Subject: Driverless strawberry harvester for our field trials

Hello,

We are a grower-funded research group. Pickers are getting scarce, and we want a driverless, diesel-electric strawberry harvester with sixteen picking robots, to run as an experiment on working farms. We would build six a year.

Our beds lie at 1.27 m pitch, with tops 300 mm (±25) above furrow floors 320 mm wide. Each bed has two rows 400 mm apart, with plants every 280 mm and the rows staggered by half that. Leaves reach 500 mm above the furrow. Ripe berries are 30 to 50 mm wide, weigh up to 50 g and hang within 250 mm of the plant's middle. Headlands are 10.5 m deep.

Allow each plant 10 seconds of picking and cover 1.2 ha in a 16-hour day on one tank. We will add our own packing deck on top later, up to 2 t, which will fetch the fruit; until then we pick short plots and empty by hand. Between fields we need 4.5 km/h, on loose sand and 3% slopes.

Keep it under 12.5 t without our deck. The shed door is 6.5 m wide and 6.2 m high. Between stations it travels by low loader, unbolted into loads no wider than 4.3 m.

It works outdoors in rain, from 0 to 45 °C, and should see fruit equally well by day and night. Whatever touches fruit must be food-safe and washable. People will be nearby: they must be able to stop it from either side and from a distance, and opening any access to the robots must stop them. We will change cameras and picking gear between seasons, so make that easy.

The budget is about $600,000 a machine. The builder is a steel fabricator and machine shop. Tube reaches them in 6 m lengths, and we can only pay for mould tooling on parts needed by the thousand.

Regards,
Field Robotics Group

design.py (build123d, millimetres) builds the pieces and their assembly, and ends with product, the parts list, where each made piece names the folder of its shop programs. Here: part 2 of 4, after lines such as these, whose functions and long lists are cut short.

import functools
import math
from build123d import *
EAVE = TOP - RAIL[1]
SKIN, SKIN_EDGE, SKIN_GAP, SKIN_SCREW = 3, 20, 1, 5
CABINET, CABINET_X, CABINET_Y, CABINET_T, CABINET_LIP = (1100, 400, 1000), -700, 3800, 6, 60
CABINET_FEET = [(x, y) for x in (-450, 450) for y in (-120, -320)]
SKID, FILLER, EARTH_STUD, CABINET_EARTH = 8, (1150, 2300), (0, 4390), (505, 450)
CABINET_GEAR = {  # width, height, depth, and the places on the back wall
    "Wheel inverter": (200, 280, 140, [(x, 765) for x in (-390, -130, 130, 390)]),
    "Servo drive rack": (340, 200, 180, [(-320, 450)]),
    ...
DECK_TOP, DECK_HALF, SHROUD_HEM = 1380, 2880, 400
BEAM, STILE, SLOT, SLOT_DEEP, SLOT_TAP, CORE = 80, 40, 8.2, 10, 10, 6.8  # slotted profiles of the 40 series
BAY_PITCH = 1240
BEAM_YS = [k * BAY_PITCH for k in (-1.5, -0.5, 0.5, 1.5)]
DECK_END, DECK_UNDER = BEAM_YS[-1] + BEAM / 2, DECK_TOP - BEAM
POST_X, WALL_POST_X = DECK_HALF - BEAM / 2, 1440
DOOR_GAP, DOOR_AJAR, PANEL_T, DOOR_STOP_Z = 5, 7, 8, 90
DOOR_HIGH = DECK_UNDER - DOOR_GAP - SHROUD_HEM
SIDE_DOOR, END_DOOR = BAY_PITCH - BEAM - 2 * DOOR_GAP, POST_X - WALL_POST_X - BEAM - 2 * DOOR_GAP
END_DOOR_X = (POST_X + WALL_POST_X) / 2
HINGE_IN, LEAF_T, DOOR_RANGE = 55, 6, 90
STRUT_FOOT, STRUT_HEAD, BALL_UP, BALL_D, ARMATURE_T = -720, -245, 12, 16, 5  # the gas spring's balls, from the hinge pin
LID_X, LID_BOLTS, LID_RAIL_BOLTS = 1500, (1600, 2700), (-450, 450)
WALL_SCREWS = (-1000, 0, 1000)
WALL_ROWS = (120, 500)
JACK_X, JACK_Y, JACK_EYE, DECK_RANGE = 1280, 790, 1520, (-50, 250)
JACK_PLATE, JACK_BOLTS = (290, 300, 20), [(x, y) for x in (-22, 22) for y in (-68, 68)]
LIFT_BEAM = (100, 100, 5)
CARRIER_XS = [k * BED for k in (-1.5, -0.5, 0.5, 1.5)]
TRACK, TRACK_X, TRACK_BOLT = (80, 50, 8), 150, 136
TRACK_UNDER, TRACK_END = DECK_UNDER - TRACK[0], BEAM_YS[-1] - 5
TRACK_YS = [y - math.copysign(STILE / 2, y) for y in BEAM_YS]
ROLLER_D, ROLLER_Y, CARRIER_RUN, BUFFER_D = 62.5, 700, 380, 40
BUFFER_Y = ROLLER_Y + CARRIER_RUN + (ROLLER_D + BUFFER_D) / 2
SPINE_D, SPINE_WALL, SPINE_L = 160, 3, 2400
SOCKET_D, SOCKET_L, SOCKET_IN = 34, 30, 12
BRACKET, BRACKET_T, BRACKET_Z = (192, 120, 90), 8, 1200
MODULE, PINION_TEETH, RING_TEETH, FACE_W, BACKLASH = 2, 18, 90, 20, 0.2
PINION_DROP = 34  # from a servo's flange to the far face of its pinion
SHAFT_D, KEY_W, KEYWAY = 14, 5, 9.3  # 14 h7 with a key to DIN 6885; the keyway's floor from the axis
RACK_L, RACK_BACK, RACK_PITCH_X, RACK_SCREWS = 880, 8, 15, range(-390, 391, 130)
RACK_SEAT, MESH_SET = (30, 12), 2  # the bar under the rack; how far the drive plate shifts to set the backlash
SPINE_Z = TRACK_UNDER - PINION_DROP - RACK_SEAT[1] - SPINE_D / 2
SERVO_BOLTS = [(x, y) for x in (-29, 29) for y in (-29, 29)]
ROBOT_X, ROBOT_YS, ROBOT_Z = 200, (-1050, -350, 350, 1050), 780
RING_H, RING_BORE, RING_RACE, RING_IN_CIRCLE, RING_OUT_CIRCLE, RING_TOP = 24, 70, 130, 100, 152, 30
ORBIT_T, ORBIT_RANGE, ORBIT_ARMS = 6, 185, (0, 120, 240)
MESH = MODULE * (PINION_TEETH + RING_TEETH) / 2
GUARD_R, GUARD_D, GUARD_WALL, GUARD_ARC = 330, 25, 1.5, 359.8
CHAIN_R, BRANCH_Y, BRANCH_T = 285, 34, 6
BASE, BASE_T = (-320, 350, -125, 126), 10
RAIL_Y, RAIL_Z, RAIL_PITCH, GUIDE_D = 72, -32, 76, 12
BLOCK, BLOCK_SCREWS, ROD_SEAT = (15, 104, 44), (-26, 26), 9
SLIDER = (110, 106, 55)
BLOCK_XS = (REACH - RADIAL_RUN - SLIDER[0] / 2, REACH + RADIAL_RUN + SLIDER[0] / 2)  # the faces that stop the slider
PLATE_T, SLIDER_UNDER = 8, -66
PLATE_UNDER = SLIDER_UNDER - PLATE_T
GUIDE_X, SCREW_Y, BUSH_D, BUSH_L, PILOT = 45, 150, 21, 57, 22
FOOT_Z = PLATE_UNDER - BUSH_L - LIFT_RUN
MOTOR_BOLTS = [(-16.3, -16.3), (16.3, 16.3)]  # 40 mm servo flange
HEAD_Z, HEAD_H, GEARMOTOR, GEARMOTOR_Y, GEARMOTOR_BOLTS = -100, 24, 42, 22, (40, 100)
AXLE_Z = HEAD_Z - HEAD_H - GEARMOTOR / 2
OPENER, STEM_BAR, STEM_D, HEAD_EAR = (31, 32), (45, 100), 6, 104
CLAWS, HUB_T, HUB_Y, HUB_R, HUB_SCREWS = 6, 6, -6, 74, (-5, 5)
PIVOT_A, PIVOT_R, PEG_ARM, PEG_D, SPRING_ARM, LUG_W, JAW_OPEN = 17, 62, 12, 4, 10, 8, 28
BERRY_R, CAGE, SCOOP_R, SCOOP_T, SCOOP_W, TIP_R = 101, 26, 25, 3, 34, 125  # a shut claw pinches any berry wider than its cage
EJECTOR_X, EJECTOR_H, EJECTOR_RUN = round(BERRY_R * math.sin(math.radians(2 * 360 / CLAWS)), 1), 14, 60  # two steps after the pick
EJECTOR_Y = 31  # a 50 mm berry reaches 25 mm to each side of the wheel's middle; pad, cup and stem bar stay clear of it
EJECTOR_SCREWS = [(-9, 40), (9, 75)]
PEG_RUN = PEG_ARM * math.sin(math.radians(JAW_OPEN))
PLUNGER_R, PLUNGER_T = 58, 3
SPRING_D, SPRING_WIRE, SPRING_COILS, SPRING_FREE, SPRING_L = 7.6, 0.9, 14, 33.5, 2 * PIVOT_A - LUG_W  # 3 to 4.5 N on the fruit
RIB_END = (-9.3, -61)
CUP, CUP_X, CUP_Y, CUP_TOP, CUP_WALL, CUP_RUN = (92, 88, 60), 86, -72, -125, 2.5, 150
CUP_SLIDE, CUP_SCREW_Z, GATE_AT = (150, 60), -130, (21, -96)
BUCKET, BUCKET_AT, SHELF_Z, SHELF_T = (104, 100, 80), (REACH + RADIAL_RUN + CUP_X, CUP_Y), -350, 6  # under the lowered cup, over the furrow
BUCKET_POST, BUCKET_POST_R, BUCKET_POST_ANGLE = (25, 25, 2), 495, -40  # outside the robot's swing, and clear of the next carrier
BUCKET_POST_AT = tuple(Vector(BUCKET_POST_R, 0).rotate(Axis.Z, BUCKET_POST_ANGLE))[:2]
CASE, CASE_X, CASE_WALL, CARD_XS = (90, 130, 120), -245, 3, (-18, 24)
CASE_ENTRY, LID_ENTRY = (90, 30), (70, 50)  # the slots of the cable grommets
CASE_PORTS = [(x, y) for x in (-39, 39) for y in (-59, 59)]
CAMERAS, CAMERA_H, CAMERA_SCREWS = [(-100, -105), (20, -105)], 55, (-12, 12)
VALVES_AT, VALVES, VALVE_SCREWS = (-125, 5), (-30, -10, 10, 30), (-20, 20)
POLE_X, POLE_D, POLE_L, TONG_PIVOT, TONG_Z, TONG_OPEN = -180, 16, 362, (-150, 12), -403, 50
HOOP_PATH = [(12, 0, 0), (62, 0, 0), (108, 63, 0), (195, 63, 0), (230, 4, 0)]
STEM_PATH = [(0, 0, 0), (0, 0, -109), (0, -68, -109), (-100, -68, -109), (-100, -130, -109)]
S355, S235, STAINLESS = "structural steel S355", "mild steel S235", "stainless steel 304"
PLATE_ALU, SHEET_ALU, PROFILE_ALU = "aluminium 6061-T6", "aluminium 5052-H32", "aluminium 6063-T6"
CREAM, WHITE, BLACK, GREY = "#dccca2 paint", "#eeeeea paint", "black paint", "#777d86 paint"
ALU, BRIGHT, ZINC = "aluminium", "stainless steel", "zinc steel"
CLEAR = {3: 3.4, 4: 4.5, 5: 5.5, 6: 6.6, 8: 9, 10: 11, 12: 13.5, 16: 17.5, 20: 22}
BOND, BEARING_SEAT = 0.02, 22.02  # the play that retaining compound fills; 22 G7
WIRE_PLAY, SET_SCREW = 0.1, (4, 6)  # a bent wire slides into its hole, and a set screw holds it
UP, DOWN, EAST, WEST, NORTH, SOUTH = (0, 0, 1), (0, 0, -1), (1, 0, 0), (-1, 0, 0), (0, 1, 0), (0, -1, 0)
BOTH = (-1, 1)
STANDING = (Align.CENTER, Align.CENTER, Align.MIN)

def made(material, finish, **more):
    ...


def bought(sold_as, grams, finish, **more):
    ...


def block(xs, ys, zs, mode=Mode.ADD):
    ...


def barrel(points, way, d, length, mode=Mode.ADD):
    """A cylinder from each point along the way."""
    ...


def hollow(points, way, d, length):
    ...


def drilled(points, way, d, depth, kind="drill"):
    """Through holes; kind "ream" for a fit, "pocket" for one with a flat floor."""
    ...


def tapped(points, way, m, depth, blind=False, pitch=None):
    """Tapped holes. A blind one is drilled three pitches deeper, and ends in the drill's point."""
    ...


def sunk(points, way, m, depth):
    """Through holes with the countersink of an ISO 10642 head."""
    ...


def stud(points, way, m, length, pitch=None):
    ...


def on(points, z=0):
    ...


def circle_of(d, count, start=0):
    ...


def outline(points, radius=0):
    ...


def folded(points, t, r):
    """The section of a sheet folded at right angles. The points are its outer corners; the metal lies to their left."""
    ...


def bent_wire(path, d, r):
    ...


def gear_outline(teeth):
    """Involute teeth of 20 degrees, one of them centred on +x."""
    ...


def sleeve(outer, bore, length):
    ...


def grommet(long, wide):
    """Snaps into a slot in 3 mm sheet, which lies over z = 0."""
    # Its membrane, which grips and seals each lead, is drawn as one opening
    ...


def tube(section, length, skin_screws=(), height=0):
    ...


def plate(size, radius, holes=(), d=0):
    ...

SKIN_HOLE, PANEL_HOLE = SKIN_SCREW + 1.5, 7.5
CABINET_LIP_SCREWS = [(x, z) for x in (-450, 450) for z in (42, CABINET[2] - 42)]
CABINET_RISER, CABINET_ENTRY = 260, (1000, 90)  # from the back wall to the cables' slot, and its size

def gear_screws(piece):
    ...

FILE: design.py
@made(S235, GREY)
def make_cabinet_back():
    """Its x runs from the back wall to the cover, y up, z along the wall."""
    wide, deep, high = CABINET
    with BuildPart() as p:
        extrude(folded([(deep, high - CABINET_LIP), (deep, high), (0, high), (0, 0), (deep, 0), (deep, CABINET_LIP)], CABINET_T, 14), wide / 2 - 8, both=True)
        with Locations((CABINET_RISER, high, 0)):
            Box(CABINET_ENTRY[1], 2 * CABINET_T, CABINET_ENTRY[0], mode=Mode.SUBTRACT)
        hollow([(-y, 0, x) for x, y in CABINET_FEET], NORTH, CLEAR[12], CABINET_T)
        tapped([(0, z, x) for piece in CABINET_GEAR for x, z in gear_screws(piece)] + [(0, *CABINET_EARTH[::-1])], EAST, 6, CABINET_T)
        tapped([(deep, z, x) for x, z in CABINET_LIP_SCREWS], WEST, 6, CABINET_T)
    return p.part


@bought("clip-in cable entry frame with foam seal and strain relief, for a cut-out 1000 x 90", 450, "black rubber", material="TPE")
def make_cabinet_grommet():
    """The sheet lies under z = 0."""
    # Its foam, which closes round each lead, is drawn as one opening
    long, wide = CABINET_ENTRY
    with BuildPart() as p:
        for grow, z, high in ((12, 0, 8), (0, -CABINET_T, CABINET_T), (1.5, -CABINET_T - 2, 2)):
            with BuildSketch(Plane.XY.offset(z)):
                Rectangle(long + grow, wide + grow)
                Rectangle(long - 6, wide - 6, mode=Mode.SUBTRACT)
            extrude(amount=high)
    return p.part


@made(S235, GREY)
def make_cabinet_cover():
    wide, deep, high = CABINET
    front = deep + SKIN
    with BuildPart() as p:
        extrude(folded([(wide / 2, 0), (wide / 2, front), (-wide / 2, front), (-wide / 2, 0)], SKIN, 4), high)
        hollow([(x, deep, z) for x, z in CABINET_LIP_SCREWS], NORTH, PANEL_HOLE, SKIN)
        for z in (120, 160, 200, high - 200, high - 160, high - 120):  # cooling air in below, out above
            block((-350, 350), (deep, front), (z - 5, z + 5), Mode.SUBTRACT)
    return p.part


def wall_unit(piece, fins=0):
    wide, high, deep, _ = CABINET_GEAR[piece]
    with BuildPart() as p:
        add(plate((wide, high + 48, 4), 4, [(0, side * (high / 2 + 12)) for side in BOTH], CLEAR[6]))
        block((-wide / 2, wide / 2), (-high / 2, high / 2), (4, deep))
        if fins:
            with GridLocations(wide / (fins + 1), 0, fins, 1):
                with Locations((0, 0, deep)):
                    Box(10, high, 40, mode=Mode.SUBTRACT)
    return p.part


@bought("motor inverter 650 V 40 A with resolver input, brake output and safe torque off", 9000, ALU)
def make_wheel_inverter():
    return wall_unit("Wheel inverter", 8)


@bought("servo driver, eight axes, 650 V 6 A each, with brake outputs and safe torque off", 12000, "#33373c paint")
def make_servo_drive_rack():
    return wall_unit("Servo drive rack", 7)


@bought("DC converter 650 V to 48 V 400 A and 24 V 60 A", 22000, ALU)
def make_rail_converter():
    return wall_unit("Rail converter", 12)


@bought("DC contactor 750 V 500 A, coil 24 V", 1500, "black plastic")
def make_main_contactor():
    return wall_unit("Main contactor")


@bought("fuse block with eight DC fuses, 750 V, 10 to 400 A", 1400, "#c9c9c4 plastic")
def make_fuse_block():
    return wall_unit("Fuse block")


@bought("vehicle computer with two satellite receivers and CAN, 24 V 90 W", 4000, BLACK)
def make_vehicle_computer():
    return wall_unit("Vehicle computer", 10)


@bought("safety relay, two channels, 24 V, with radio stop", 600, "yellow plastic")
def make_safety_relay():
    return wall_unit("Safety relay")


@bought("gigabit Ethernet switch, 24 ports, 24 V 20 W", 2000, "#2f4f8a paint")
def make_network_switch():
    return wall_unit("Network switch")


# ================================================================ pick deck and shroud
def slot_places(size):
    return [STILE * (k + 0.5) - size / 2 for k in range(size // STILE)]


def profile_bores(size):
    """Middle and diameter of its screw cores, and of the hollow in the large one."""
    return [((x, y), CORE) for x in slot_places(size) for y in slot_places(size)] + [((0, 0), STILE - 2)] * (size > STILE)


def profile_points(size):
    """The outline of a slotted profile."""
    marks, half, mouth = slot_places(size), size / 2, SLOT / 2
    tee = [(-mouth, 0), (-mouth, 4), (-8, 4), (-8, 6.5), (-mouth, SLOT_DEEP), (mouth, SLOT_DEEP), (8, 6.5), (8, 4), (mouth, 4), (mouth, 0)]
    face = [(2 - half, -half), *[(m + a, b - half) for m in marks for a, b in tee], (half - 2, -half)]
    return [q for k in range(4) for q in ([(x, y), (-y, x), (-x, -y), (y, -x)][k] for x, y in face)]


def profile(size, length):
    with BuildPart() as p:
        with BuildSketch():
            add(outline(profile_points(size)))
            for middle, d in profile_bores(size):
                with Locations(middle):
                    Circle(d / 2, mode=Mode.SUBTRACT)
        extrude(amount=length / 2, both=True)
    return p.part


POST_BOLTS = [(-STILE / 2, -STILE / 2), (STILE / 2, STILE / 2)]
TRACK_XS = [x + side * TRACK_BOLT for x in CARRIER_XS for side in BOTH]
LIFT_BOLTS = [side * JACK_X + x for side in BOTH for x in (-22, 22)]
WEB = BEAM / 2 - STILE / 2 + 1  # metal under the middle of a face
POST_L = DECK_UNDER - SHROUD_HEM
BAY_CAMERA_Z = 1150
LOCK_Z = DOOR_STOP_Z + DOOR_GAP / 2 - POST_L  # from the hinge pin


def hinge_places(door):
    return [side * (door / 2 - HINGE_IN) for side in BOTH]


def deck_beam(posts):
    top = BEAM / 2
    with BuildPart() as p:
        add(profile(BEAM, 2 * DECK_HALF))
        drilled([(y, top, side * post + x) for side in BOTH for post in posts for x, y in POST_BOLTS], SOUTH, CLEAR[8], BEAM)
        drilled([(-STILE / 2, top, x) for x in TRACK_XS], SOUTH, CLEAR[8], BEAM)
        tapped([(0, top, x) for x in LIFT_BOLTS], SOUTH, 12, WEB + 2)
        tapped([(y, top - SLOT_DEEP, side * x) for side in BOTH for x in LID_BOLTS for y in (-STILE / 2, STILE / 2)], SOUTH, 6, SLOT_TAP, blind=True)
    return p.part


@made(PROFILE_ALU, ALU)
def make_cross_beam():
    return deck_beam([POST_X])


@made(PROFILE_ALU, ALU)
def make_end_beam():
    with BuildPart() as p:
        add(deck_beam([POST_X, WALL_POST_X]))
        tapped([(BEAM / 2, 0, z) for z in (*WALL_SCREWS, *[side * END_DOOR_X + h for side in BOTH for h in hinge_places(END_DOOR)])], WEST, 6, WEB + 1)
    return p.part


@made(PROFILE_ALU, ALU)
def make_side_beam():
    with BuildPart() as p:
        add(profile(BEAM, BAY_PITCH - BEAM))
        tapped([(BEAM / 2, 0, z) for z in hinge_places(SIDE_DOOR)], WEST, 6, WEB + 1)
        tapped([(0, BEAM / 2, z) for z in LID_RAIL_BOLTS], SOUTH, 6, WEB + 1)
    return p.part


@made(PROFILE_ALU, ALU)
def make_shroud_post():
    """Its +x faces outward."""
    with BuildPart() as p:
        add(profile(BEAM, POST_L))
        for side in BOTH:
            tapped(on(POST_BOLTS + [(x, -y) for x, y in POST_BOLTS], side * POST_L / 2), (0, 0, -side), 8, 26)
            tapped([(-STILE / 2, side * (BEAM / 2 - SLOT_DEEP), (POST_L - DOOR_GAP) / 2 + z) for z in (LOCK_Z, STRUT_FOOT)], (0, -side, 0), 8, 15, blind=True)
        tapped([(BEAM / 2, 0, z - POST_L / 2) for z in WALL_ROWS], WEST, 6, WEB + 1)
        tapped([(-BEAM / 2, 0, BAY_CAMERA_Z - SHROUD_HEM - POST_L / 2)], EAST, 8, WEB + 1)
    return p.part


STILE_L = DOOR_HIGH - 2 * STILE


def door_rail(door):
    with BuildPart() as p:
        add(profile(STILE, door))
        drilled([(0, STILE / 2, side * (door - STILE) / 2) for side in BOTH], SOUTH, CLEAR[8], STILE)
        tapped([(STILE / 2 - SLOT_DEEP, 0, z) for z in hinge_places(door)], WEST, 6, SLOT_TAP, blind=True)
    return p.part


@made(PROFILE_ALU, ALU)
def make_side_door_rail():
    return door_rail(SIDE_DOOR)


@made(PROFILE_ALU, ALU)
def make_end_door_rail():
    return door_rail(END_DOOR)


@made(PROFILE_ALU, ALU)
def make_door_stile():
    with BuildPart() as p:
        add(profile(STILE, STILE_L))
        for side in BOTH:
            tapped([(0, 0, side * STILE_L / 2)], (0, 0, -side), 8, 26)
        tapped([(SLOT_DEEP - STILE / 2, 0, (DOOR_HIGH + DOOR_GAP) / 2 + z) for z in (LOCK_Z, STRUT_HEAD)], EAST, 8, 12, blind=True)
    return p.part


def door_panel(door):
    inset = 2 * (STILE - SLOT_DEEP + 1)
    return plate((door - inset, DOOR_HIGH - inset + 2, PANEL_T), 3)


@made("ASA", "#ecebdf plastic")
def make_side_door_panel():
    return door_panel(SIDE_DOOR)


@made("ASA", "#e6e9ea plastic")
def make_end_door_panel():
    return door_panel(END_DOOR)


HINGE = "torque hinge 5 N m for 40 series profiles, with stop at 90 degrees"
HINGE_UP, HINGE_DOWN = (DOOR_GAP + BEAM) / 2, (DOOR_GAP + STILE) / 2  # its screws, from the pin


@bought(HINGE, 70, BLACK)
def make_hinge_leaf():
    """About its pin, which lies along y; x points outward."""
    with BuildPart() as p:
        block((-LEAF_T, 0), (-20, 20), (7, HINGE_UP + 12))
        for side in BOTH:
            barrel([(0, side * 10, 0)], (0, side, 0), 2 * LEAF_T - 0.2, 10)
            block((-LEAF_T, 14), (side * 10, side * 20), (0, 8))
            block((7, 14), (side * 10, side * 20), (-LEAF_T, 0))
        barrel([(0, -10, 0)], NORTH, 5, 20)
        hollow([(0, 0, HINGE_UP)], WEST, CLEAR[6], LEAF_T)
    return p.part


@bought(HINGE, 40, BLACK)
def make_hinge_flap():
    with BuildPart() as p:
        block((-LEAF_T, 0), (-9.9, 9.9), (-HINGE_DOWN - 14, -2))
        barrel([(0, -9.9, 0)], NORTH, 2 * LEAF_T - 0.2, 19.8)
        hollow([(0, -10, 0)], NORTH, 5.1, 20)
        hollow([(0, 0, -HINGE_DOWN)], WEST, CLEAR[6], LEAF_T)
    return p.part


@bought("guard lock with holding magnet 500 N and coded safety switch, 24 V 5 W", 300, "yellow plastic")
def make_door_lock():
    """Its z points from the post into the doorway, its x outward."""
    with BuildPart() as p:
        block((-20, STILE / 2 - ARMATURE_T), (-20, 20), (0, 42))
        stud([(0, 0, 0)], DOWN, 8, 20)
    return p.part


@bought("coded steel armature 30 x 5 with stud M8", 35, ZINC)
def make_lock_armature():
    with BuildPart() as p:
        Cylinder(15, ARMATURE_T, align=STANDING)
        stud([(0, 0, 0)], DOWN, 8, 20)
    return p.part


@bought("ball stud M8 with its socket", 25, ZINC)
def make_ball_stud():
    with BuildPart() as p:
        with Locations((0, 0, BALL_UP)):
            Sphere(BALL_D / 2)
        barrel([(0, 0, 0)], UP, 7, BALL_UP)
        barrel([(0, 0, 0)], UP, 16, 2)
        stud([(0, 0, 0)], DOWN, 8, 20)
    return p.part


def strut_balls(ajar, wide=0, side=1):
    """The two ends of a door's gas spring, about the hinge pin. It holds the door up, and is past centre when the door is shut."""
    foot = Vector(-LEAF_T - BEAM + STILE / 2, side * (wide / 2 + DOOR_GAP - BALL_UP), STRUT_FOOT)
    return foot, Vector(-LEAF_T - STILE - BALL_UP, side * (wide - STILE) / 2, STRUT_HEAD).rotate(Axis.Y, -ajar)


def gas_spring(ajar):
    # Tube and rod are one piece that stretches, drawn as long as it stands in its door
    foot, head = strut_balls(ajar)
    length = (head - foot).length - BALL_D
    with BuildPart() as p:
        barrel([(0, 0, 0)], UP, 8, length)
        barrel([(0, 0, length - 340)], UP, 19, 300)
    return p.part


@bought("gas spring 450 N, stroke 275", 420, BLACK)
def make_gas_spring():
    return gas_spring(0)


@bought("gas spring 450 N, stroke 275, in a door that stands ajar", 420, BLACK)
def make_ajar_gas_spring():
    return gas_spring(DOOR_AJAR)


@bought(f"rubber buffer {BUFFER_D} x 30 with stud M8", 60, "black rubber")
def make_buffer():
    with BuildPart() as p:
        Cylinder(BUFFER_D / 2, 30, align=STANDING)
        stud([(0, 0, 0)], DOWN, 8, 18)
    return p.part


SHROUD_LID_HOLES = [(x, side * (BAY_PITCH - STILE) / 2) for x in LID_BOLTS for side in BOTH]


@made(SHEET_ALU, WHITE)
def make_shroud_lid():
    """Also ties the side beam to the two cross beams."""
    inner = DECK_HALF - BEAM - 2
    half = [(LID_X, BAY_PITCH / 2 - 8), (inner, BAY_PITCH / 2 - 8), (inner, (BAY_PITCH - BEAM) / 2 - 10), (POST_X + 12, (BAY_PITCH - BEAM) / 2 - 10)]
    with BuildPart() as p:
        with BuildSketch():
            add(outline([(x - LID_X, y) for x, y in half + [(x, -y) for x, y in half[::-1]]], 5))
            with Locations(*[(x - LID_X, y) for x, y in SHROUD_LID_HOLES + [(POST_X, y) for y in LID_RAIL_BOLTS]]):
                Circle(PANEL_HOLE / 2, mode=Mode.SUBTRACT)
            with Locations(*[(x - LID_X, side * BAY_PITCH / 2) for x in TRACK_XS[-2:] for side in BOTH]):
                SlotOverall(60, 18, rotation=90, mode=Mode.SUBTRACT)
        extrude(amount=SKIN)
    return p.part


WALL_TOP = DECK_TOP - 15
WALL_HOLES = [(x, DECK_TOP - BEAM / 2) for x in WALL_SCREWS] + [(side * WALL_POST_X, SHROUD_HEM + z) for side in BOTH for z in WALL_ROWS]


@made(SHEET_ALU, "#e6e9ea paint")
def make_shroud_wall():
    middle = (WALL_TOP + SHROUD_HEM) / 2
    return plate((2 * WALL_POST_X + BEAM - 10, WALL_TOP - SHROUD_HEM, SKIN), 4, [(x, z - middle) for x, z in WALL_HOLES], PANEL_HOLE)


@bought("bullet camera on ball foot, 24 V 5 W", 500, "white plastic")
def make_bay_camera():
    with BuildPart() as p:
        barrel([(0, 0, 90)], UP, 70, 130)
        fillet(p.edges().sort_by(Axis.Z)[0], 20)
        barrel([(0, 0, 0)], UP, 70, 12)
        barrel([(0, 0, 0)], UP, 30, 95)
        stud([(0, 0, 0)], DOWN, 8, 16)
    return p.part


# ================================================================ deck lift
JACK = "electric ball screw jack 15 kN, stroke 300, with braked motor 750 W, position sensor and limit switches"
EYE_W, LUG = 30, (90, 74, 12)


@made(S355, CREAM)
def make_lift_beam():
    with BuildPart() as p:
        add(tube(LIFT_BEAM, 2 * DECK_END))
        for side, d in zip(BOTH, (CLEAR[12], 20)):  # the screws pass the upper wall, and bear on the lower one
            drilled([(x, side * LIFT_BEAM[1] / 2, y) for y in BEAM_YS for x in (-22, 22)], (0, -side, 0), d, LIFT_BEAM[2])
    return p.part


@made(S355, CREAM)
def make_jack_lug():
    with BuildPart() as p:
        with BuildSketch():
            add(outline([(-LUG[0] / 2, 0), (LUG[0] / 2, 0), (28, LUG[1]), (-28, LUG[1])], 3))
            with Locations((0, JACK_EYE - DECK_TOP - LIFT_BEAM[1])):
                Circle(10.25, mode=Mode.SUBTRACT)
        extrude(amount=LUG[2])
    return p.part


ROD_TOP = 190 - DECK_RANGE[1]  # of the jack's rod, from the flange


@bought(JACK, 19000, CREAM)
def make_deck_jack():
    with BuildPart() as p:
        add(plate((76, 170, 16), 8, JACK_BOLTS, CLEAR[12]))
        barrel([(0, 0, -120)], UP, 80, 316)
        barrel([(100, 0, 30)], UP, 90, 120)
        block((0, 145), (-40, 40), (150, 196))
        hollow([(0, 0, -120)], UP, 45.1, 20)
        hollow([(0, 0, ROD_TOP + DECK_RANGE[0] - 5)], UP, 56, DECK_RANGE[1] - DECK_RANGE[0] + 5)
        hollow([(0, 0, -120)], UP, 45.1, 60)
    return p.part


@bought(JACK, 4500, "chrome")
def make_jack_rod():
    eye = JACK_EYE - EAVE
    with BuildPart() as p:
        barrel([(0, 0, eye + 40)], UP, 45, ROD_TOP - eye - 40)
        barrel([(0, 0, ROD_TOP - 5)], UP, 55.9, 5)
        barrel([(-EYE_W / 2, 0, eye)], EAST, 56, EYE_W)
        block((-EYE_W / 2, EYE_W / 2), (-16, 16), (eye, eye + 40))
        hollow([(-EYE_W / 2, 0, eye)], EAST, 20.1, EYE_W)
    return p.part


# ================================================================ carrier
CARRIER_SERVO = "servo motor 48 V 750 W with driver, absolute encoder, brake 2.5 N m and 7:1 planetary gearbox"
PINION_X = RACK_PITCH_X + MODULE * PINION_TEETH / 2
DRIVE_PLATE_SCREWS = [(a * TRACK_BOLT, b * 35) for a in BOTH for b in BOTH]


@made(S355, GREY)
def make_carrier_track():
    """A channel with its back at y = 0, open toward +y; x is up."""
    high, wide, wall = TRACK
    bolt = TRACK_X - TRACK_BOLT
    with BuildPart() as p:
        with BuildSketch():
            Rectangle(high, wide, align=(Align.CENTER, Align.MIN))
            with Locations((0, wall)):
                Rectangle(high - 2 * wall, wide, align=(Align.CENTER, Align.MIN), mode=Mode.SUBTRACT)
        extrude(amount=TRACK_END, both=True)
        tapped([(high / 2, bolt, y) for y in TRACK_YS], WEST, 8, wall)
        tapped([(-high / 2, bolt, y) for _, y in DRIVE_PLATE_SCREWS[:2]], EAST, 6, wall)
        tapped([(0, 0, side * BUFFER_Y) for side in BOTH], NORTH, 8, wall)
    return p.part


@made(S235, ZINC)
def make_drive_plate():
    with BuildPart() as p:
        with BuildSketch():
            RectangleRounded(2 * TRACK_X, 100, 6)
            with Locations(*DRIVE_PLATE_SCREWS):
                SlotCenterToCenter(2 * MESH_SET, CLEAR[6], mode=Mode.SUBTRACT)
            with Locations((PINION_X, 0)):
                Circle(22.1, mode=Mode.SUBTRACT)
        extrude(amount=ORBIT_T)
        tapped([(PINION_X + x, y, ORBIT_T) for x, y in SERVO_BOLTS], DOWN, 5, ORBIT_T)
    return p.part


@bought(CARRIER_SERVO, 3600, BLACK)
def make_carrier_servo():
    return geared_servo()


@bought(CARRIER_SERVO, 100, "steel")
def make_carrier_servo_shaft():
    return servo_shaft()


@made("steel C45", "blackened steel")
def make_rack():
    """Its teeth point to +x, and a gap lies at y = 0."""
    pitch, slope = math.pi * MODULE, math.tan(math.radians(20))
    gap = lambda x: (pitch + BACKLASH) / 4 + (x - RACK_PITCH_X) * slope
    root, tip = RACK_PITCH_X - 1.25 * MODULE, RACK_PITCH_X + MODULE
    with BuildPart() as p:
        with BuildSketch():
            add(outline([(-RACK_BACK, -RACK_L / 2), (tip, -RACK_L / 2), *[(x, k * pitch + side * gap(x)) for k in range(-RACK_GAPS, RACK_GAPS + 1) for x, side in ((tip, -1), (root, -1), (root, 1), (tip, 1))], (tip, RACK_L / 2), (-RACK_BACK, RACK_L / 2)]))
        extrude(amount=FACE_W)
        drilled([(0, y, FACE_W) for y in RACK_SCREWS], DOWN, CLEAR[6], FACE_W)
    return p.part


@made(S235, GREY)
def make_rack_seat():
    with BuildPart() as p:
        add(plate((RACK_SEAT[0], RACK_L, RACK_SEAT[1]), 3))
        tapped([(0, y, RACK_SEAT[1]) for y in RACK_SCREWS], DOWN, 6, RACK_SEAT[1])
    return p.part


RACK_GAPS = int(RACK_L / 2 / math.pi / MODULE) - 1
ROBOT_SIDES = (1, -1, 1, -1)


@made(S235, GREY)
def make_carrier_spine():
    """It carries the robots' leads, which end in a socket at each."""
    with BuildPart() as p:
        with BuildSketch():
            Circle(SPINE_D / 2)
            Circle(SPINE_D / 2 - SPINE_WALL, mode=Mode.SUBTRACT)
        extrude(amount=SPINE_L / 2, both=True)
        for side, y in zip(ROBOT_SIDES, ROBOT_YS):
            tapped([(-side * SPINE_D / 2, 0, y)], (side, 0, 0), 20, SPINE_WALL + 1, pitch=1.5)
    return p.part


@made(S235, GREY)
def make_spine_cap():
    with BuildPart() as p:
        Cylinder(SPINE_D / 2, SPINE_WALL, align=STANDING)
        tapped([(0, 0, SPINE_WALL)], DOWN, 20, SPINE_WALL, pitch=1.5)
    return p.part


@bought("keyed hybrid socket M20 x 1.5 with its plug: 48 V 60 A, Ethernet and air", 90, "black plastic")
def make_spine_socket():
    with BuildPart() as p:
        Cylinder(SOCKET_D / 2, SOCKET_L, align=STANDING)
        chamfer(p.edges().sort_by(Axis.Z)[-1], 1)
        stud([(0, 0, 0)], DOWN, 20, SOCKET_IN, pitch=1.5)
    return p.part


@made(S235, BLACK)
def make_branch_plate():
    """In the robot's frame, with y for its height."""
    foot, spine = RING_TOP + ORBIT_T, SPINE_Z - ROBOT_Z
    with BuildPart() as p:
        with BuildSketch():
            add(outline([(-58, foot), (58, foot), (58, foot + 80), (85 - ROBOT_X, spine + 60), (40 - ROBOT_X, spine + 60), (-ROBOT_X, spine - 60), (-ROBOT_X, spine - 105), (-58, foot + 60)], 2))
            with Locations((-ROBOT_X, spine)):
                Circle(SPINE_D / 2 + 0.1, mode=Mode.SUBTRACT)
            with Locations((-5, foot + 70), (-70, foot + 150)):
                Circle(24, mode=Mode.SUBTRACT)
        extrude(amount=BRANCH_T)
    return p.part


@made(S235, GREY)
def make_spine_saddle():
    with BuildPart() as p:
        with BuildSketch():
            add(outline([(-85, 30), (85, 30), (85, BRACKET_Z - SPINE_Z), (-85, BRACKET_Z - SPINE_Z)], 2))
            Circle(SPINE_D / 2 + 0.1, mode=Mode.SUBTRACT)
        extrude(amount=BRACKET_T)
    return p.part


ROLLER_Z = TRACK_UNDER + TRACK[2] + ROLLER_D / 2


@made(S235, GREY)
def make_roller_bracket():
    wide, long, high = BRACKET
    with BuildPart() as p:
        extrude(folded([(-wide / 2, high), (-wide / 2, 0), (wide / 2, 0), (wide / 2, high)], BRACKET_T, 10), long / 2, both=True)
        for side in BOTH:
            drilled([(side * wide / 2, ROLLER_Z - BRACKET_Z, 0)], (-side, 0, 0), 16.5, BRACKET_T)
    return p.part


@bought("sealed combined track roller 62.5 with side roller and stud M16", 600, "steel")
def make_track_roller():
    with BuildPart() as p:
        barrel([(0, 0, 0)], UP, 30, TRACK_X - TRACK[2] - BRACKET[0] / 2 - 0.1)
        barrel([(0, 0, 6)], UP, ROLLER_D, 26)
        stud([(0, 0, 0)], DOWN, 16, 26)
    return p.part


# ================================================================ picking robot: the orbit
ORBIT_RING = f"sealed four-point slewing ring, {RING_TEETH} outer teeth of module {MODULE}"


@bought(ORBIT_RING, 1500, "steel")
def make_orbit_inner_ring():
    with BuildPart() as p:
        barrel([(0, 0, 4)], UP, RING_RACE - 0.1, RING_TOP - 4)
        barrel([(0, 0, 10)], UP, RING_RACE + 5.9, 6)
        hollow([(0, 0, 0)], UP, RING_BORE, RING_TOP)
        tapped(on(circle_of(RING_IN_CIRCLE, 4), RING_TOP), DOWN, 6, 14)
    return p.part


@bought(ORBIT_RING, 1900, "blackened steel")
def make_orbit_gear_ring():
    with BuildPart() as p:
        extrude(gear_outline(RING_TEETH), RING_H)
        hollow([(0, 0, 0)], UP, RING_RACE, RING_H)
        hollow([(0, 0, 9.95)], UP, RING_RACE + 6, 6.1)
        tapped(on(circle_of(RING_OUT_CIRCLE, 4, 45)), UP, 6, 14)
    return p.part


def geared_servo():
    """A finned servo with its own driver, lying on an upright planetary gearbox. The flange bears at z = 0."""
    with BuildPart() as p:
        with BuildSketch():
            RectangleRounded(72, 72, 6)
            with Locations(*SERVO_BOLTS):
                Circle(CLEAR[5] / 2, mode=Mode.SUBTRACT)
        extrude(amount=8)
        barrel([(0, 0, -4)], UP, 43.9, 64)
        barrel([(0, 0, 8)], UP, 60, 52)
        block((-22, 130), (-22, 22), (60, 124))
        block((42, 130), (-34, 34), (60, 124))
        for k in range(6):
            block((48 + 10 * k, 53 + 10 * k), (26, 34), (60, 124), Mode.SUBTRACT)
            block((48 + 10 * k, 53 + 10 * k), (-34, -26), (60, 124), Mode.SUBTRACT)
        barrel([(112, y, 124) for y in (-14, 14)], UP, 15, 12)
        hollow([(0, 0, -4)], UP, SHAFT_D + 0.05, 44)
    return p.part


def servo_shaft():
    with BuildPart() as p:
        barrel([(0, 0, -PINION_DROP)], UP, SHAFT_D - BOND, PINION_DROP + 39.9)
        block((0.01 - KEY_W / 2, KEY_W / 2 - 0.01), (0, KEYWAY - 0.3), (2 - PINION_DROP, FACE_W - 2 - PINION_DROP))
    return p.part


ORBIT_SERVO = "servo motor 48 V 400 W with driver, absolute encoder and 10:1 planetary gearbox"


@bought(ORBIT_SERVO, 2500, BLACK)
def make_orbit_servo():
    return geared_servo()


@bought(ORBIT_SERVO, 100, "steel")
def make_orbit_servo_shaft():
    return servo_shaft()


@made("alloy steel 42CrMo4", "blackened steel")
def make_pinion():
    with BuildPart() as p:
        extrude(gear_outline(PINION_TEETH), FACE_W)
        drilled([(0, 0, FACE_W)], DOWN, SHAFT_D, FACE_W, "ream")
        block((0, KEYWAY), (-KEY_W / 2, KEY_W / 2), (0, FACE_W), Mode.SUBTRACT)
    return p.part


@made(STAINLESS, BRIGHT)
def make_orbit_plate():
    with BuildPart() as p:
        with BuildSketch():
            Circle(72)
            with Locations((0, -MESH + 16)):
                RectangleRounded(80, 112, 8)
            for angle in (*ORBIT_ARMS, BUCKET_POST_ANGLE):
                Rectangle(GUARD_R + 10, 36, rotation=angle, align=(Align.MIN, Align.CENTER))
            with PolarLocations(GUARD_R - 20, 1, BUCKET_POST_ANGLE):
                RectangleRounded(BUCKET_POST_R - GUARD_R + 44, 64, 8, align=(Align.MIN, Align.CENTER))
            Circle(28, mode=Mode.SUBTRACT)
            with Locations((0, -MESH)):
                Circle(22.1, mode=Mode.SUBTRACT)
            with Locations(*circle_of(RING_IN_CIRCLE, 4)):
                Circle(CLEAR[6] / 2, mode=Mode.SUBTRACT)
        extrude(amount=ORBIT_T)
        tapped([(x, y - MESH, ORBIT_T) for x, y in SERVO_BOLTS], DOWN, 5, ORBIT_T)
        tapped(on(circle_of(2 * CHAIN_R, 3)[::2], ORBIT_T), DOWN, 5, ORBIT_T)
    return p.part


@made(STAINLESS, "polished stainless steel")
def make_guard_ring():
    with BuildPart() as p:
        with BuildSketch(Plane.XZ):
            with Locations((GUARD_R, 0)):
                Circle(GUARD_D / 2)
                Circle(GUARD_D / 2 - GUARD_WALL, mode=Mode.SUBTRACT)
        revolve(axis=Axis.Z, revolution_arc=GUARD_ARC)
    return p.part


@bought("cable chain 30 x 34 for circular travel, 260 degrees", 700, "black plastic", material="PA6-GF30")
def make_cable_chain():
    with BuildPart() as p:
        with BuildSketch(Plane.XZ.rotated((0, 0, -10))):
            with Locations((CHAIN_R, 17)):
                Rectangle(30, 34)
                Rectangle(24, 28, mode=Mode.SUBTRACT)
        revolve(axis=Axis.Z, revolution_arc=260)
        with PolarLocations(CHAIN_R, 17, 0, 255):
            with Locations((0, 0, 26)):
                Box(40, 36, 20, mode=Mode.SUBTRACT)
        hollow(on(circle_of(2 * CHAIN_R, 3)[::2]), UP, CLEAR[5], 3)
    return p.part


# ================================================================ picking robot: base and radial slide
BLOCK_HOLES = [(x + side * BLOCK[0] / 2, RAIL_Y + y) for x, side in zip(BLOCK_XS, BOTH) for y in BLOCK_SCREWS]
CASE_HOLES = [(CASE_X + x, y) for x, y in CASE_PORTS[::3]]
VALVE_HOLES = [(VALVES_AT[0] + x, VALVES_AT[1]) for x in VALVE_SCREWS]
CAMERA_HOLES = [(x + s, y) for x, y in CAMERAS for s in CAMERA_SCREWS]


@made(PLATE_ALU, ALU)
def make_robot_base():
    with BuildPart() as p:
        with BuildSketch():
            add(outline([(BASE[0], -72), (-185, -72), (-165, BASE[2]), (230, BASE[2]), (BASE[1] + 4, 10), (BASE[1] + 4, BASE[3]), (-60, BASE[3]), (-185, 72), (BASE[0], 72)], 10))
            Circle(28, mode=Mode.SUBTRACT)
            with Locations((205, 40)):
                RectangleRounded(170, 110, 20, mode=Mode.SUBTRACT)
        extrude(amount=BASE_T)
        sunk(on(circle_of(RING_OUT_CIRCLE, 4, 45)), UP, 6, BASE_T)
        sunk(on(BLOCK_HOLES + [(POLE_X, 0)], BASE_T), DOWN, 6, BASE_T)
        sunk(on(CASE_HOLES + VALVE_HOLES + CAMERA_HOLES, BASE_T), DOWN, 4, BASE_T)
    return p.part


@made(PLATE_ALU, ALU)
def make_rail_block():
    """Its z runs along the rails, 0 on the outer face; y is upright, 0 on the screw's axis."""
    thick, wide, high = BLOCK
    with BuildPart() as p:
        with BuildSketch():
            RectangleRounded(wide, high, 3)
        extrude(amount=thick)
        drilled([(0, 0, thick)], DOWN, BEARING_SEAT, thick, "ream")
        drilled([(side * RAIL_PITCH / 2, 0, thick) for side in BOTH], DOWN, GUIDE_D, ROD_SEAT, "pocket")
        sunk(on(MOTOR_BOLTS, thick), DOWN, 4, thick)
        tapped([(x, high / 2, thick / 2) for x in BLOCK_SCREWS], SOUTH, 6, 12, blind=True)
    return p.part


RADIAL_RAIL_L = BLOCK_XS[1] - BLOCK_XS[0] + 2 * ROD_SEAT - 0.1


@bought(f"hardened and ground stainless shaft {GUIDE_D} h6 x 328", 290, BRIGHT, material="stainless steel 420")
def make_radial_rail():
    with BuildPart() as p:
        Cylinder(GUIDE_D / 2 - 0.01, RADIAL_RAIL_L, align=STANDING)
        chamfer(p.edges().filter_by(GeomType.CIRCLE), 0.5)
    return p.part


def screw_motor(motor, length):
    """A 40 mm servo whose shaft is the ball screw. Its flange bears at z = 0, and the screw points to +z."""
    with BuildPart() as p:
        with BuildSketch():
            RectangleRounded(40, 40, 3)
        extrude(amount=24 - motor)
        barrel([(0, 0, 24 - motor)], DOWN, 38, 24)  # encoder
        barrel([(0, 0, 0)], UP, PILOT - 0.08, 3)
        barrel([(0, 0, 0)], UP, 12, length)
        barrel([(0, 0, length)], UP, 8, 7.5)
        tapped(on(MOTOR_BOLTS), DOWN, 4, 12)
    return p.part


def ball_nut():
    with BuildPart() as p:
        barrel([(0, 0, 0)], DOWN, 24, 24)
        stud([(0, 0, 0)], UP, 20, 10, pitch=1)
        hollow([(0, 0, -24)], UP, 12.08, 34)
    return p.part


RADIAL_DRIVE = "servo motor 48 V 100 W with encoder and ball screw 12 x 10"  # both nuts go in with thread lock
LIFT_DRIVE = "servo motor 48 V 200 W with encoder, brake 0.6 N m and ball screw 12 x 10"
RADIAL_MOTOR_L, LIFT_MOTOR_L = 76, 84
RADIAL_SCREW_L, LIFT_SCREW_L = BLOCK_XS[1] - BLOCK_XS[0] + BLOCK[0] + 4, SLIDER_UNDER - FOOT_Z + 0.5


@bought(RADIAL_DRIVE, 770, BLACK)
def make_radial_motor():
    return screw_motor(RADIAL_MOTOR_L, RADIAL_SCREW_L)


@bought(RADIAL_DRIVE, 70, "steel")
def make_radial_nut():
    return ball_nut()


@bought(LIFT_DRIVE, 870, BLACK)
def make_lift_motor():
    return screw_motor(LIFT_MOTOR_L, LIFT_SCREW_L)


@bought(LIFT_DRIVE, 70, "steel")
def make_lift_nut():
    return ball_nut()


@bought("sealed linear bush LM12LUU, 12 x 21 x 57", 80, "steel")
def make_linear_bush():
    return sleeve(BUSH_D - BOND, GUIDE_D + 0.04, BUSH_L)


NUT_SEAT = 26


@made(PLATE_ALU, ALU)
def make_slider():
    """Its z runs along the rails, 0 at the outer end; y is upright, 0 on the screw's axis."""
    long, wide, high = SLIDER
    under = SLIDER_UNDER - RAIL_Z
    with BuildPart() as p:
        with BuildSketch():
            with Locations((0, under + high / 2)):
                RectangleRounded(wide, high, 3)
        extrude(amount=long)
        drilled([(side * RAIL_PITCH / 2, 0, long) for side in BOTH], DOWN, BUSH_D, long, "ream")
        drilled([(0, 0, long)], DOWN, 19, long)
        drilled([(0, 0, long)], DOWN, 25, NUT_SEAT, "pocket")
        tapped([(0, 0, long - NUT_SEAT)], DOWN, 20, 13, pitch=1)
        tapped([(0, under, long / 2 + side * GUIDE_X) for side in BOTH], NORTH, 8, 12, blind=True)
    return p.part


# ================================================================ picking robot: lift and head
CYLINDER_HOLES = [(CUP_SLIDE[0] + x, CUP_SLIDE[1]) for x in (-7, 7)]
GUIDES = [(side * GUIDE_X, RAIL_Y) for side in BOTH]


@made(PLATE_ALU, ALU)
def make_top_base():
    with BuildPart() as p:
        with BuildSketch():
            add(outline([(60, 20), (60, 42), (170, 42), (170, 78), (60, 78), (60, 124), (28, 124), (28, 178), (-28, 178), (-28, 124), (-60, 124), (-60, 20)], 8))
            with Locations((0, SCREW_Y)):
                Circle(PILOT / 2 + 0.1, mode=Mode.SUBTRACT)
            with Locations(*GUIDES):
                Circle(4.2, mode=Mode.SUBTRACT)
        extrude(amount=PLATE_T)
        sunk([(x, SCREW_Y - y, 0) for x, y in MOTOR_BOLTS], UP, 4, PLATE_T)
        drilled(on(CYLINDER_HOLES, PLATE_T), DOWN, CLEAR[4], PLATE_T)
    return p.part


GUIDE_L, GUIDE_STUD, RELIEF = PLATE_UNDER - FOOT_Z, 18, (6.2, 3)


@made("hardened shaft steel", "chrome")
def make_lift_guide():
    with BuildPart() as p:
        Cylinder(GUIDE_D / 2, GUIDE_L, align=STANDING)
        stud([(0, 0, GUIDE_L)], UP, 8, GUIDE_STUD)
        chamfer(p.edges().sort_by(Axis.Z)[-1], 0.8)
        with BuildSketch(Plane.XZ):
            with Locations((RELIEF[0] / 2, GUIDE_L)):
                Rectangle(2, RELIEF[1], align=Align.MIN)
        revolve(axis=Axis.Z, mode=Mode.SUBTRACT)
        tapped([(0, 0, 0)], UP, 6, 14, blind=True)
    return p.part


@made(PLATE_ALU, ALU)
def make_bottom_base():
    with BuildPart() as p:
        with BuildSketch():
            add(outline([(59, 58), (59, 130), (22, 172), (-22, 172), (-59, 130), (-59, 58), (-27, 58), (-27, 133), (27, 133), (27, 58)], 5))
            with Locations(*GUIDES):
                Circle(CLEAR[6] / 2, mode=Mode.SUBTRACT)
        extrude(amount=PLATE_T)
        drilled([(0, SCREW_Y, PLATE_T)], DOWN, BEARING_SEAT, PLATE_T, "ream")
        drilled([(*STEM_BAR, PLATE_T)], DOWN, STEM_D + WIRE_PLAY, PLATE_T)
        tapped([(59, STEM_BAR[1], PLATE_T / 2)], WEST, SET_SCREW[0], 57.5 - STEM_BAR[0])
    return p.part


@made(STAINLESS, BRIGHT)
def make_stem_bar():
    """Its last leg lies across the stem, between claw and plant. The stem snaps under it as the shut claw rises."""
    return bent_wire(STEM_PATH, STEM_D, 12)

@made(PLATE_ALU, ALU)
def make_picking_head():
    with BuildPart() as p:
        extrude(outline([(HEAD_EAR, EJECTOR_Y), (HEAD_EAR, 100), (50, 168), (-20, 168), (-20, 90), (-62, 90), (-62, GEARMOTOR_Y), (62, GEARMOTOR_Y), (71, EJECTOR_Y)], 9), HEAD_H)
        drilled(on(GUIDES, HEAD_H), DOWN, BUSH_D, HEAD_H, "ream")
        tapped([(0, SCREW_Y, HEAD_H)], DOWN, 20, HEAD_H, pitch=1)
        drilled([(0, y, HEAD_H) for y in GEARMOTOR_BOLTS], DOWN, CLEAR[5], HEAD_H)
        tapped([(*OPENER, 0)], UP, 6, 12, blind=True)
        drilled([(EJECTOR_X + x, y, HEAD_H) for x, y in EJECTOR_SCREWS], DOWN, CLEAR[4], HEAD_H)
    return p.part


EJECTOR_DRIVE = f"air cylinder, bore 8, stroke {EJECTOR_RUN}, with silicone pad and reed switch"
EJECTOR_PISTON = EJECTOR_Y + 10 + EJECTOR_RUN


@bought(EJECTOR_DRIVE, 65, ALU)
def make_ejector_cylinder():
    with BuildPart() as p:
        block((-13, 13), (EJECTOR_Y + 2, EJECTOR_PISTON + 16), (0, EJECTOR_H))
        hollow([(0, EJECTOR_Y, EJECTOR_H / 2)], NORTH, 4.06, 10)
        hollow([(0, EJECTOR_PISTON - EJECTOR_RUN, EJECTOR_H / 2)], NORTH, 8.06, EJECTOR_RUN + 6)
        tapped(on(EJECTOR_SCREWS), UP, 4, 9)
    return p.part


@bought(EJECTOR_DRIVE, 10, BRIGHT)
def make_ejector_rod():
    face = EJECTOR_Y - 3
    with BuildPart() as p:
        for y, d, length in ((face, 18, 2.5), (face, 4, EJECTOR_PISTON - face), (EJECTOR_PISTON, 8, 6)):
            barrel([(0, y, EJECTOR_H / 2)], NORTH, d, length)
    return p.part


WHEEL_MOTOR = "sealed servo motor 48 V 80 W with encoder and 20:1 planetary gearbox"


@bought(WHEEL_MOTOR, 650, BLACK)
def make_index_motor():
    half = GEARMOTOR / 2
    with BuildPart() as p:
        block((-half, half), (GEARMOTOR_Y, 130), (-half, half))
        chamfer(p.edges().filter_by(Axis.Y), 4)
        hollow([(0, GEARMOTOR_Y, 0)], NORTH, 20.06, 28)
        tapped([(0, y, half) for y in GEARMOTOR_BOLTS], DOWN, 5, 9)
    return p.part


@bought(WHEEL_MOTOR, 120, BRIGHT)
def make_index_shaft():
    with BuildPart() as p:
        barrel([(0, HUB_Y, 0)], NORTH, 20, GEARMOTOR_Y - HUB_Y + 27.9)
        tapped([(x, HUB_Y, 0) for x in HUB_SCREWS], NORTH, 4, 12)
    return p.part


OPENER_DRIVE = "guided linear servo actuator 24 V 60 N, stroke 8, with encoder"
OPENER_L = HEAD_Z - HEAD_H - AXLE_Z + PLUNGER_R - PLUNGER_T
OPENER_RUN = PIVOT_R - PEG_D / 2 - PLUNGER_R + PEG_RUN


@bought(OPENER_DRIVE, 70, BLACK)
def make_claw_actuator():
    with BuildPart() as p:
        barrel([(0, 0, 0)], DOWN, 18, 60)
        stud([(0, 0, 0)], UP, 6, 10)
        block((-3.03, 3.03), (-3.03, 3.03), (-60, -40), Mode.SUBTRACT)
        block((-5, 5), (-5, 5), (-33 - OPENER_RUN - 3, -30), Mode.SUBTRACT)
    return p.part


@bought(OPENER_DRIVE, 12, BRIGHT)
def make_claw_actuator_rod():
    with BuildPart() as p:
        block((-3, 3), (-3, 3), (-OPENER_L, -30))
        block((-4.9, 4.9), (-4.9, 4.9), (-36, -30))
        tapped([(0, 0, -OPENER_L)], UP, 3, 8)
    return p.part


@made(STAINLESS, BRIGHT)
def make_plunger():
    """Presses the two pegs of the lowest claw, which opens it."""
    x, y = OPENER
    with BuildPart() as p:
        with BuildSketch():
            add(outline([(-9, 9.5), (9, 9.5), (9, 19), (x + 7, y - 7), (x + 7, y + 7), (x - 7, y + 7), (-9, 26)], 1.5))
            with Locations(OPENER):
                Circle(CLEAR[3] / 2, mode=Mode.SUBTRACT)
        extrude(amount=PLUNGER_T)
    return p.part


# ================================================================ picking robot: claw wheel
PIVOTS = [tuple(Vector(side * PIVOT_A, -PIVOT_R).rotate(Axis.Z, 360 * k / CLAWS))[:2] for k in range(CLAWS) for side in BOTH]


@made(PLATE_ALU, ALU)
def make_claw_hub():
    """Six spokes. The two edges of each window stop the pegs of a claw, shut and open."""
    spoke = [(-9, -24), (-9, -46), (-23, -55), (-23, -HUB_R), (23, -HUB_R), (23, -55), (9, -46), (9, -24)]
    with BuildPart() as p:
        with BuildSketch():
            add(outline([tuple(Vector(c).rotate(Axis.Z, 360 * k / CLAWS))[:2] for k in range(CLAWS) for c in spoke], 3.2))
            with PolarLocations(PIVOT_R + PEG_RUN / 2, CLAWS, -90):
                RectangleRounded(PEG_D + PEG_RUN, 18, 1.6, mode=Mode.SUBTRACT)
        extrude(amount=HUB_T)
        tapped(on(PIVOTS, HUB_T), DOWN, 3, HUB_T)
        drilled([(x, 0, HUB_T) for x in HUB_SCREWS], DOWN, CLEAR[4], HUB_T)
    return p.part


@bought("stainless shoulder screw 4 x 12 with thread M3 and thread lock", 2.3, BRIGHT)
def make_claw_pin():
    """Its shoulder bears at z = 0."""
    with BuildPart() as p:
        barrel([(0, 0, 0)], UP, 4, -2 * HUB_Y)
        barrel([(0, 0, -2 * HUB_Y)], UP, 7, 3)
        with BuildSketch(Plane.XY.offset(3 - 2 * HUB_Y)):
            RegularPolygon(1, 6, major_radius=False)
        extrude(amount=-1.8, mode=Mode.SUBTRACT)
        stud([(0, 0, 0)], DOWN, 3, HUB_T)
    return p.part


@made("PC", "#b9bcc0 plastic")
def make_jaw_frame():
    """A bell crank about its origin: x points away from the other jaw, y toward the wheel's axle."""
    (x, y), half, boss = RIB_END, LUG_W / 2, -HUB_Y - 0.2
    peg_arm = [(-half, 3.2), (-PEG_ARM - 1.2, 3.2), (-PEG_ARM - 3, 1.5), (-PEG_ARM - 3, -1.5), (-PEG_ARM - 1.2, -3.2), (-3, -3.2)]
    rib = [(-1, -14), (-1, -44), (-5.5, -54), (x - 1.2, y + 1.5), (x - 1.2, y), (x + 1.2, y), (-2.5, -56), (3, -45), (3.5, -14), (4.8, -2), (4.8, 2)]
    spring_arm = [(half, 3.5), (half, SPRING_ARM + 3), (half - 2, SPRING_ARM + 5), (-half, SPRING_ARM + 4)]
    with BuildPart() as p:
        with BuildSketch():
            add(outline(peg_arm + rib + spring_arm))
            with Locations((-half, SPRING_ARM)):  # the spring's spigot
                Rectangle(6, 4.4)
        extrude(amount=1.5, both=True)
        for way in (UP, DOWN):
            with Locations(Plane((0, 0, 0), z_dir=way).location):
                Cone(4.1, 4, boss, align=STANDING)
                Cone(2.08, 2.15, boss, align=STANDING, mode=Mode.SUBTRACT)
            with Locations(Plane((-PEG_ARM, 0, 0), z_dir=way).location):
                Cone(PEG_D / 2 + 0.06, PEG_D / 2 - 0.08, 14, align=STANDING)
    return p.part


@made("silicone", "#3c4046 rubber")
def make_jaw_scoop():
    """Food-grade silicone, moulded all round the frame's rib, which carries the grip to the tip."""
    frame, centre = make_jaw_frame(), (CAGE / 2 - PIVOT_A - SCOOP_R, PIVOT_R - BERRY_R)
    lip, tip = 0.3 - PIVOT_A, PIVOT_R - TIP_R
    with BuildPart() as p:
        with BuildSketch():
            with Locations(centre):
                Circle(SCOOP_R + SCOOP_T)
            add(outline([(lip, tip), (10, tip), (10, -24), (lip, -24)]), mode=Mode.INTERSECT)
        extrude(amount=SCOOP_W / 2, both=True)
        extrude(outline([(lip, tip), (-9, tip), (-1, -57.5), (5, -45.5), (5.5, -21), (-9, -21), (-9, centre[1]), (lip, centre[1])]), 4, both=True)
        hollow([(*centre, -SCOOP_W / 2)], UP, 2 * SCOOP_R, SCOOP_W)
        add(frame, mode=Mode.SUBTRACT)
    return p.part


@made(STAINLESS, BRIGHT)
def make_claw_spring():
    return sleeve(SPRING_D, SPRING_D - 2 * SPRING_WIRE, SPRING_L)


# ================================================================ picking robot: holding cup
CUP_DRIVE = f"rodless air cylinder with guide, bore 10, stroke {CUP_RUN}, with reed switch"
GATE_DRIVE = "rotary vane air actuator 90 degrees, 0.35 N m at 6 bar, with reed switch"
CUP_BACK, CUP_POST, CUP_UNDER = CUP_SLIDE[1] - 24, 12, CUP_TOP - CUP[2]
CUP_HOLES = [(CUP_SLIDE[0] + x, CUP_SCREW_Z) for x in (-8, 8)]
GATE_HOLES = [(GATE_AT[0] + x, GATE_AT[1]) for x in (-10, 10)]


@bought(CUP_DRIVE, 280, ALU)
def make_cup_cylinder():
    top = CUP_SCREW_Z - PLATE_UNDER + 20
    with BuildPart() as p:
        block((-12, 12), (-12, 12), (top - 50 - CUP_RUN, 0))
        block((-12, 12), (-22, 0), (top, top + 10))
        block((-12, 12), (-22, 0), (top - 50 - CUP_RUN, top - 40 - CUP_RUN))
        block((-3, 3), (-12, -6), (top - 40 - CUP_RUN, top), Mode.SUBTRACT)
        hollow([(0, -2, top)], DOWN, 10, CUP_RUN + 40)
        tapped([(x - CUP_SLIDE[0], 0, 0) for x, _ in CYLINDER_HOLES], DOWN, 4, 12)
    return p.part


@bought(CUP_DRIVE, 50, ALU)
def make_cup_slide():
    back = CUP_BACK - CUP_SLIDE[1]
    with BuildPart() as p:
        block((-14, 14), (back, -12.1), (-20, 20))
        block((-2.95, 2.95), (-13, -4), (-20, 20))
        barrel([(0, -2, -20)], UP, 9.9, 40)
        tapped([(x - CUP_SLIDE[0], back, 0) for x, _ in CUP_HOLES], NORTH, 4, 10)
    return p.part


@made("PETG", "white plastic")
def make_holding_cup():
    """Open above and below; the gate is its floor. Its x and y are the carriage's."""
    long, wide, high = CUP
    with BuildPart() as p:
        with BuildSketch() as section:
            with Locations((CUP_X, CUP_Y)):
                Rectangle(long, wide)
            chamfer(section.vertices(), 4)
            offset(amount=-CUP_WALL, kind=Kind.INTERSECTION, mode=Mode.SUBTRACT)
        extrude(amount=high)
        block((CUP_X + long / 2 - 1, CUP_SLIDE[0] + 15), (CUP_Y - 10, CUP_BACK), (0, 14))  # the arm passes outside the claws
        block((CUP_SLIDE[0] - 15, CUP_SLIDE[0] + 15), (CUP_BACK - CUP_POST, CUP_BACK), (0, CUP_SCREW_Z - CUP_UNDER + 10))
        block((GATE_AT[0] - 17, CUP_X - long / 2 + 1), (GATE_AT[1] - 10, GATE_AT[1] + 14), (0, 6))
        hollow([(x, CUP_BACK, z - CUP_UNDER) for x, z in CUP_HOLES], SOUTH, CLEAR[4], CUP_POST)
        hollow([(*GATE_AT, 0)], UP, 9, 6)
        sunk(on(GATE_HOLES), UP, 3, 6)
    return p.part


@bought(GATE_DRIVE, 90, ALU)
def make_gate_actuator():
    with BuildPart() as p:
        block((-17, 17), (-14, 14), (0, 38))
        hollow([(0, 0, 0)], UP, 8.06, 25)
        tapped([(x - GATE_AT[0], 0, 0) for x, _ in GATE_HOLES], UP, 3, 8)
    return p.part


@bought(GATE_DRIVE, 12, BRIGHT)
def make_gate_shaft():
    with BuildPart() as p:
        barrel([(0, 0, -7)], UP, 8, 31.9)
        block((-2.7, 2.7), (-2.7, 2.7), (-8.4, -7))
        tapped([(0, 0, -8.4)], UP, 4, 10)
    return p.part


@made(STAINLESS, BRIGHT)
def make_cup_gate():
    left, front = CUP_X - CUP[0] / 2 - GATE_AT[0], CUP_Y - CUP[1] / 2 - GATE_AT[1]
    with BuildPart() as p:
        with BuildSketch():
            add(outline([(-10, front), (left + CUP[0], front), (left + CUP[0], front + CUP[1]), (left, front + CUP[1]), (left, 10), (-10, 10)], 6))
            Rectangle(5.6, 5.6, mode=Mode.SUBTRACT)
        extrude(amount=1.5)
    return p.part


@made(STAINLESS, BRIGHT)
def make_bucket_post():
    return tube(BUCKET_POST, RING_TOP - SHELF_Z)


@made(STAINLESS, BRIGHT)
def make_bucket_shelf():
    """Its x and y are the robot's."""
    (x, y), (long, wide, _), (u, v) = BUCKET_AT, BUCKET, BUCKET_POST_AT
    left, right, front, back = x - long / 2 - 10, x + long / 2 + 8, y - wide / 2 - 10, y + wide / 2 + 10
    with BuildPart() as p:
        with BuildSketch():
            add(outline([(left, front), (u - 20, front - 40), (u - 20, v - 20), (u + 20, v - 20), (right, front), (right, back), (left, back)], 6))
            with Locations(BUCKET_AT):
                RectangleRounded(long + 1, wide + 1, 3, mode=Mode.SUBTRACT)
        extrude(amount=SHELF_T)
    return p.part


# The lifts that fetch the buckets come with the packing deck, which is not fitted; here they are lifted out by hand
@bought("food-grade tub 0.7 l with rim", 40, "white plastic", material="PP")
def make_bucket():
    long, wide, deep = BUCKET
    with BuildPart() as p:
        add(plate((long + 12, wide + 12, 2), 6))
        for wall, top, mode in ((0, 0, Mode.ADD), (1.5, 2, Mode.SUBTRACT)):
            with BuildSketch(Plane.XY.offset(top)):
                RectangleRounded(long - 2 * wall, wide - 2 * wall, 8 - wall)
            extrude(amount=wall - top - deep, mode=mode)
    return p.part


# ================================================================ picking robot: leaf gatherer
TONG_DRIVE = "air cylinder, bore 16, with rack and two pinion levers and a reed switch"
HOOP_SCREW_X = 22


@made(PLATE_ALU, ALU)
def make_gatherer_pole():
    with BuildPart() as p:
        Cylinder(POLE_D / 2, POLE_L, align=STANDING)
        tapped([(0, 0, 0)], UP, 8, 14, blind=True)
        tapped([(0, 0, POLE_L)], DOWN, 6, 14, blind=True)
    return p.part


@bought(TONG_DRIVE, 190, ALU)
def make_gatherer_actuator():
    x = TONG_PIVOT[0] - POLE_X
    with BuildPart() as p:
        block((-18, x + 14), (-26, 26), (-24, 0))
        stud([(0, 0, 0)], UP, 8, 12)
        hollow([(x, side * TONG_PIVOT[1], -24) for side in BOTH], UP, 8.06, 18)
    return p.part


@bought(TONG_DRIVE, 40, "steel")
def make_gatherer_lever():
    with BuildPart() as p:
        Cylinder(TONG_PIVOT[1] - 0.5, 12)
        block((0, 30), (-5, 5), (-8, 6))
        barrel([(0, 0, 0)], UP, 8, 24.9)
        hollow([HOOP_PATH[0]], EAST, 5 + WIRE_PLAY, 18)
        tapped([(HOOP_SCREW_X, 0, -8)], UP, SET_SCREW[0], 7)
    return p.part


@made(STAINLESS, BLACK)
def make_gatherer_hoop():
    return bent_wire(HOOP_PATH, 5, 40)


# ================================================================ picking robot: electronics, cameras, valves
def case_section():
    """Outline and void of the extruded case: fins outside, two card slots and four screw ports inside."""
    x, y, wall = CASE[0] / 2, CASE[1] / 2, CASE_WALL
    fins = [c for k in range(-4, 5) for c in ((-x, -14 * k + 1.5), (-x - 20, -14 * k + 1), (-x - 20, -14 * k - 1), (-x, -14 * k - 1.5))]
    slots = [c for s in CARD_XS for c in ((s - 3.5, y - wall), (s - 3.5, y - 7), (s - 0.9, y - 7), (s - 0.9, y - wall - 0.8), (s + 0.9, y - wall - 0.8), (s + 0.9, y - 7), (s + 3.5, y - 7), (s + 3.5, y - wall))]
    half = [(wall - x, y - 11), (11 - x, y - 11), (11 - x, y - wall), *slots, (x - 11, y - wall), (x - 11, y - 11), (x - wall, y - 11)]
    return [(-x, -y), (x, -y), (x, y), (-x, y), *fins], half + [(a, -b) for a, b in half[::-1]]


@made(PROFILE_ALU, "black anodised aluminium")
def make_electronics_case():
    outer, void = case_section()
    with BuildPart() as p:
        with BuildSketch():
            add(outline(outer))
            add(outline(void), mode=Mode.SUBTRACT)
        extrude(amount=CASE[2])
        tapped(on(CASE_PORTS[::3], CASE[2]), DOWN, 4, 12, blind=True)
        tapped(on(CASE_PORTS[1:3]), UP, 4, 12, blind=True)
    return p.part


ENTRY_X = sum(CARD_XS) / 2
CASE_OUTLETS = [(-2, -28), (-2, 0), (-2, 28), (13, 0)]  # supply, cameras, motors, valves and lamps


@made("acetal (POM)", "black plastic")
def make_case_lid():
    """Like the case's upper end, it is bedded in liquid gasket."""
    with BuildPart() as p:
        with BuildSketch():
            RectangleRounded(CASE[0], CASE[1], 2)
            with Locations(*CASE_PORTS[1:3]):
                Circle(CLEAR[4] / 2, mode=Mode.SUBTRACT)
            with Locations((ENTRY_X, 0)):
                SlotOverall(*CASE_ENTRY, rotation=90, mode=Mode.SUBTRACT)
        extrude(amount=3)
    return p.part


@bought("membrane cable grommet with strain relief, for a slot 90 x 30", 18, "black rubber", material="TPE")
def make_case_grommet():
    return grommet(*CASE_ENTRY)
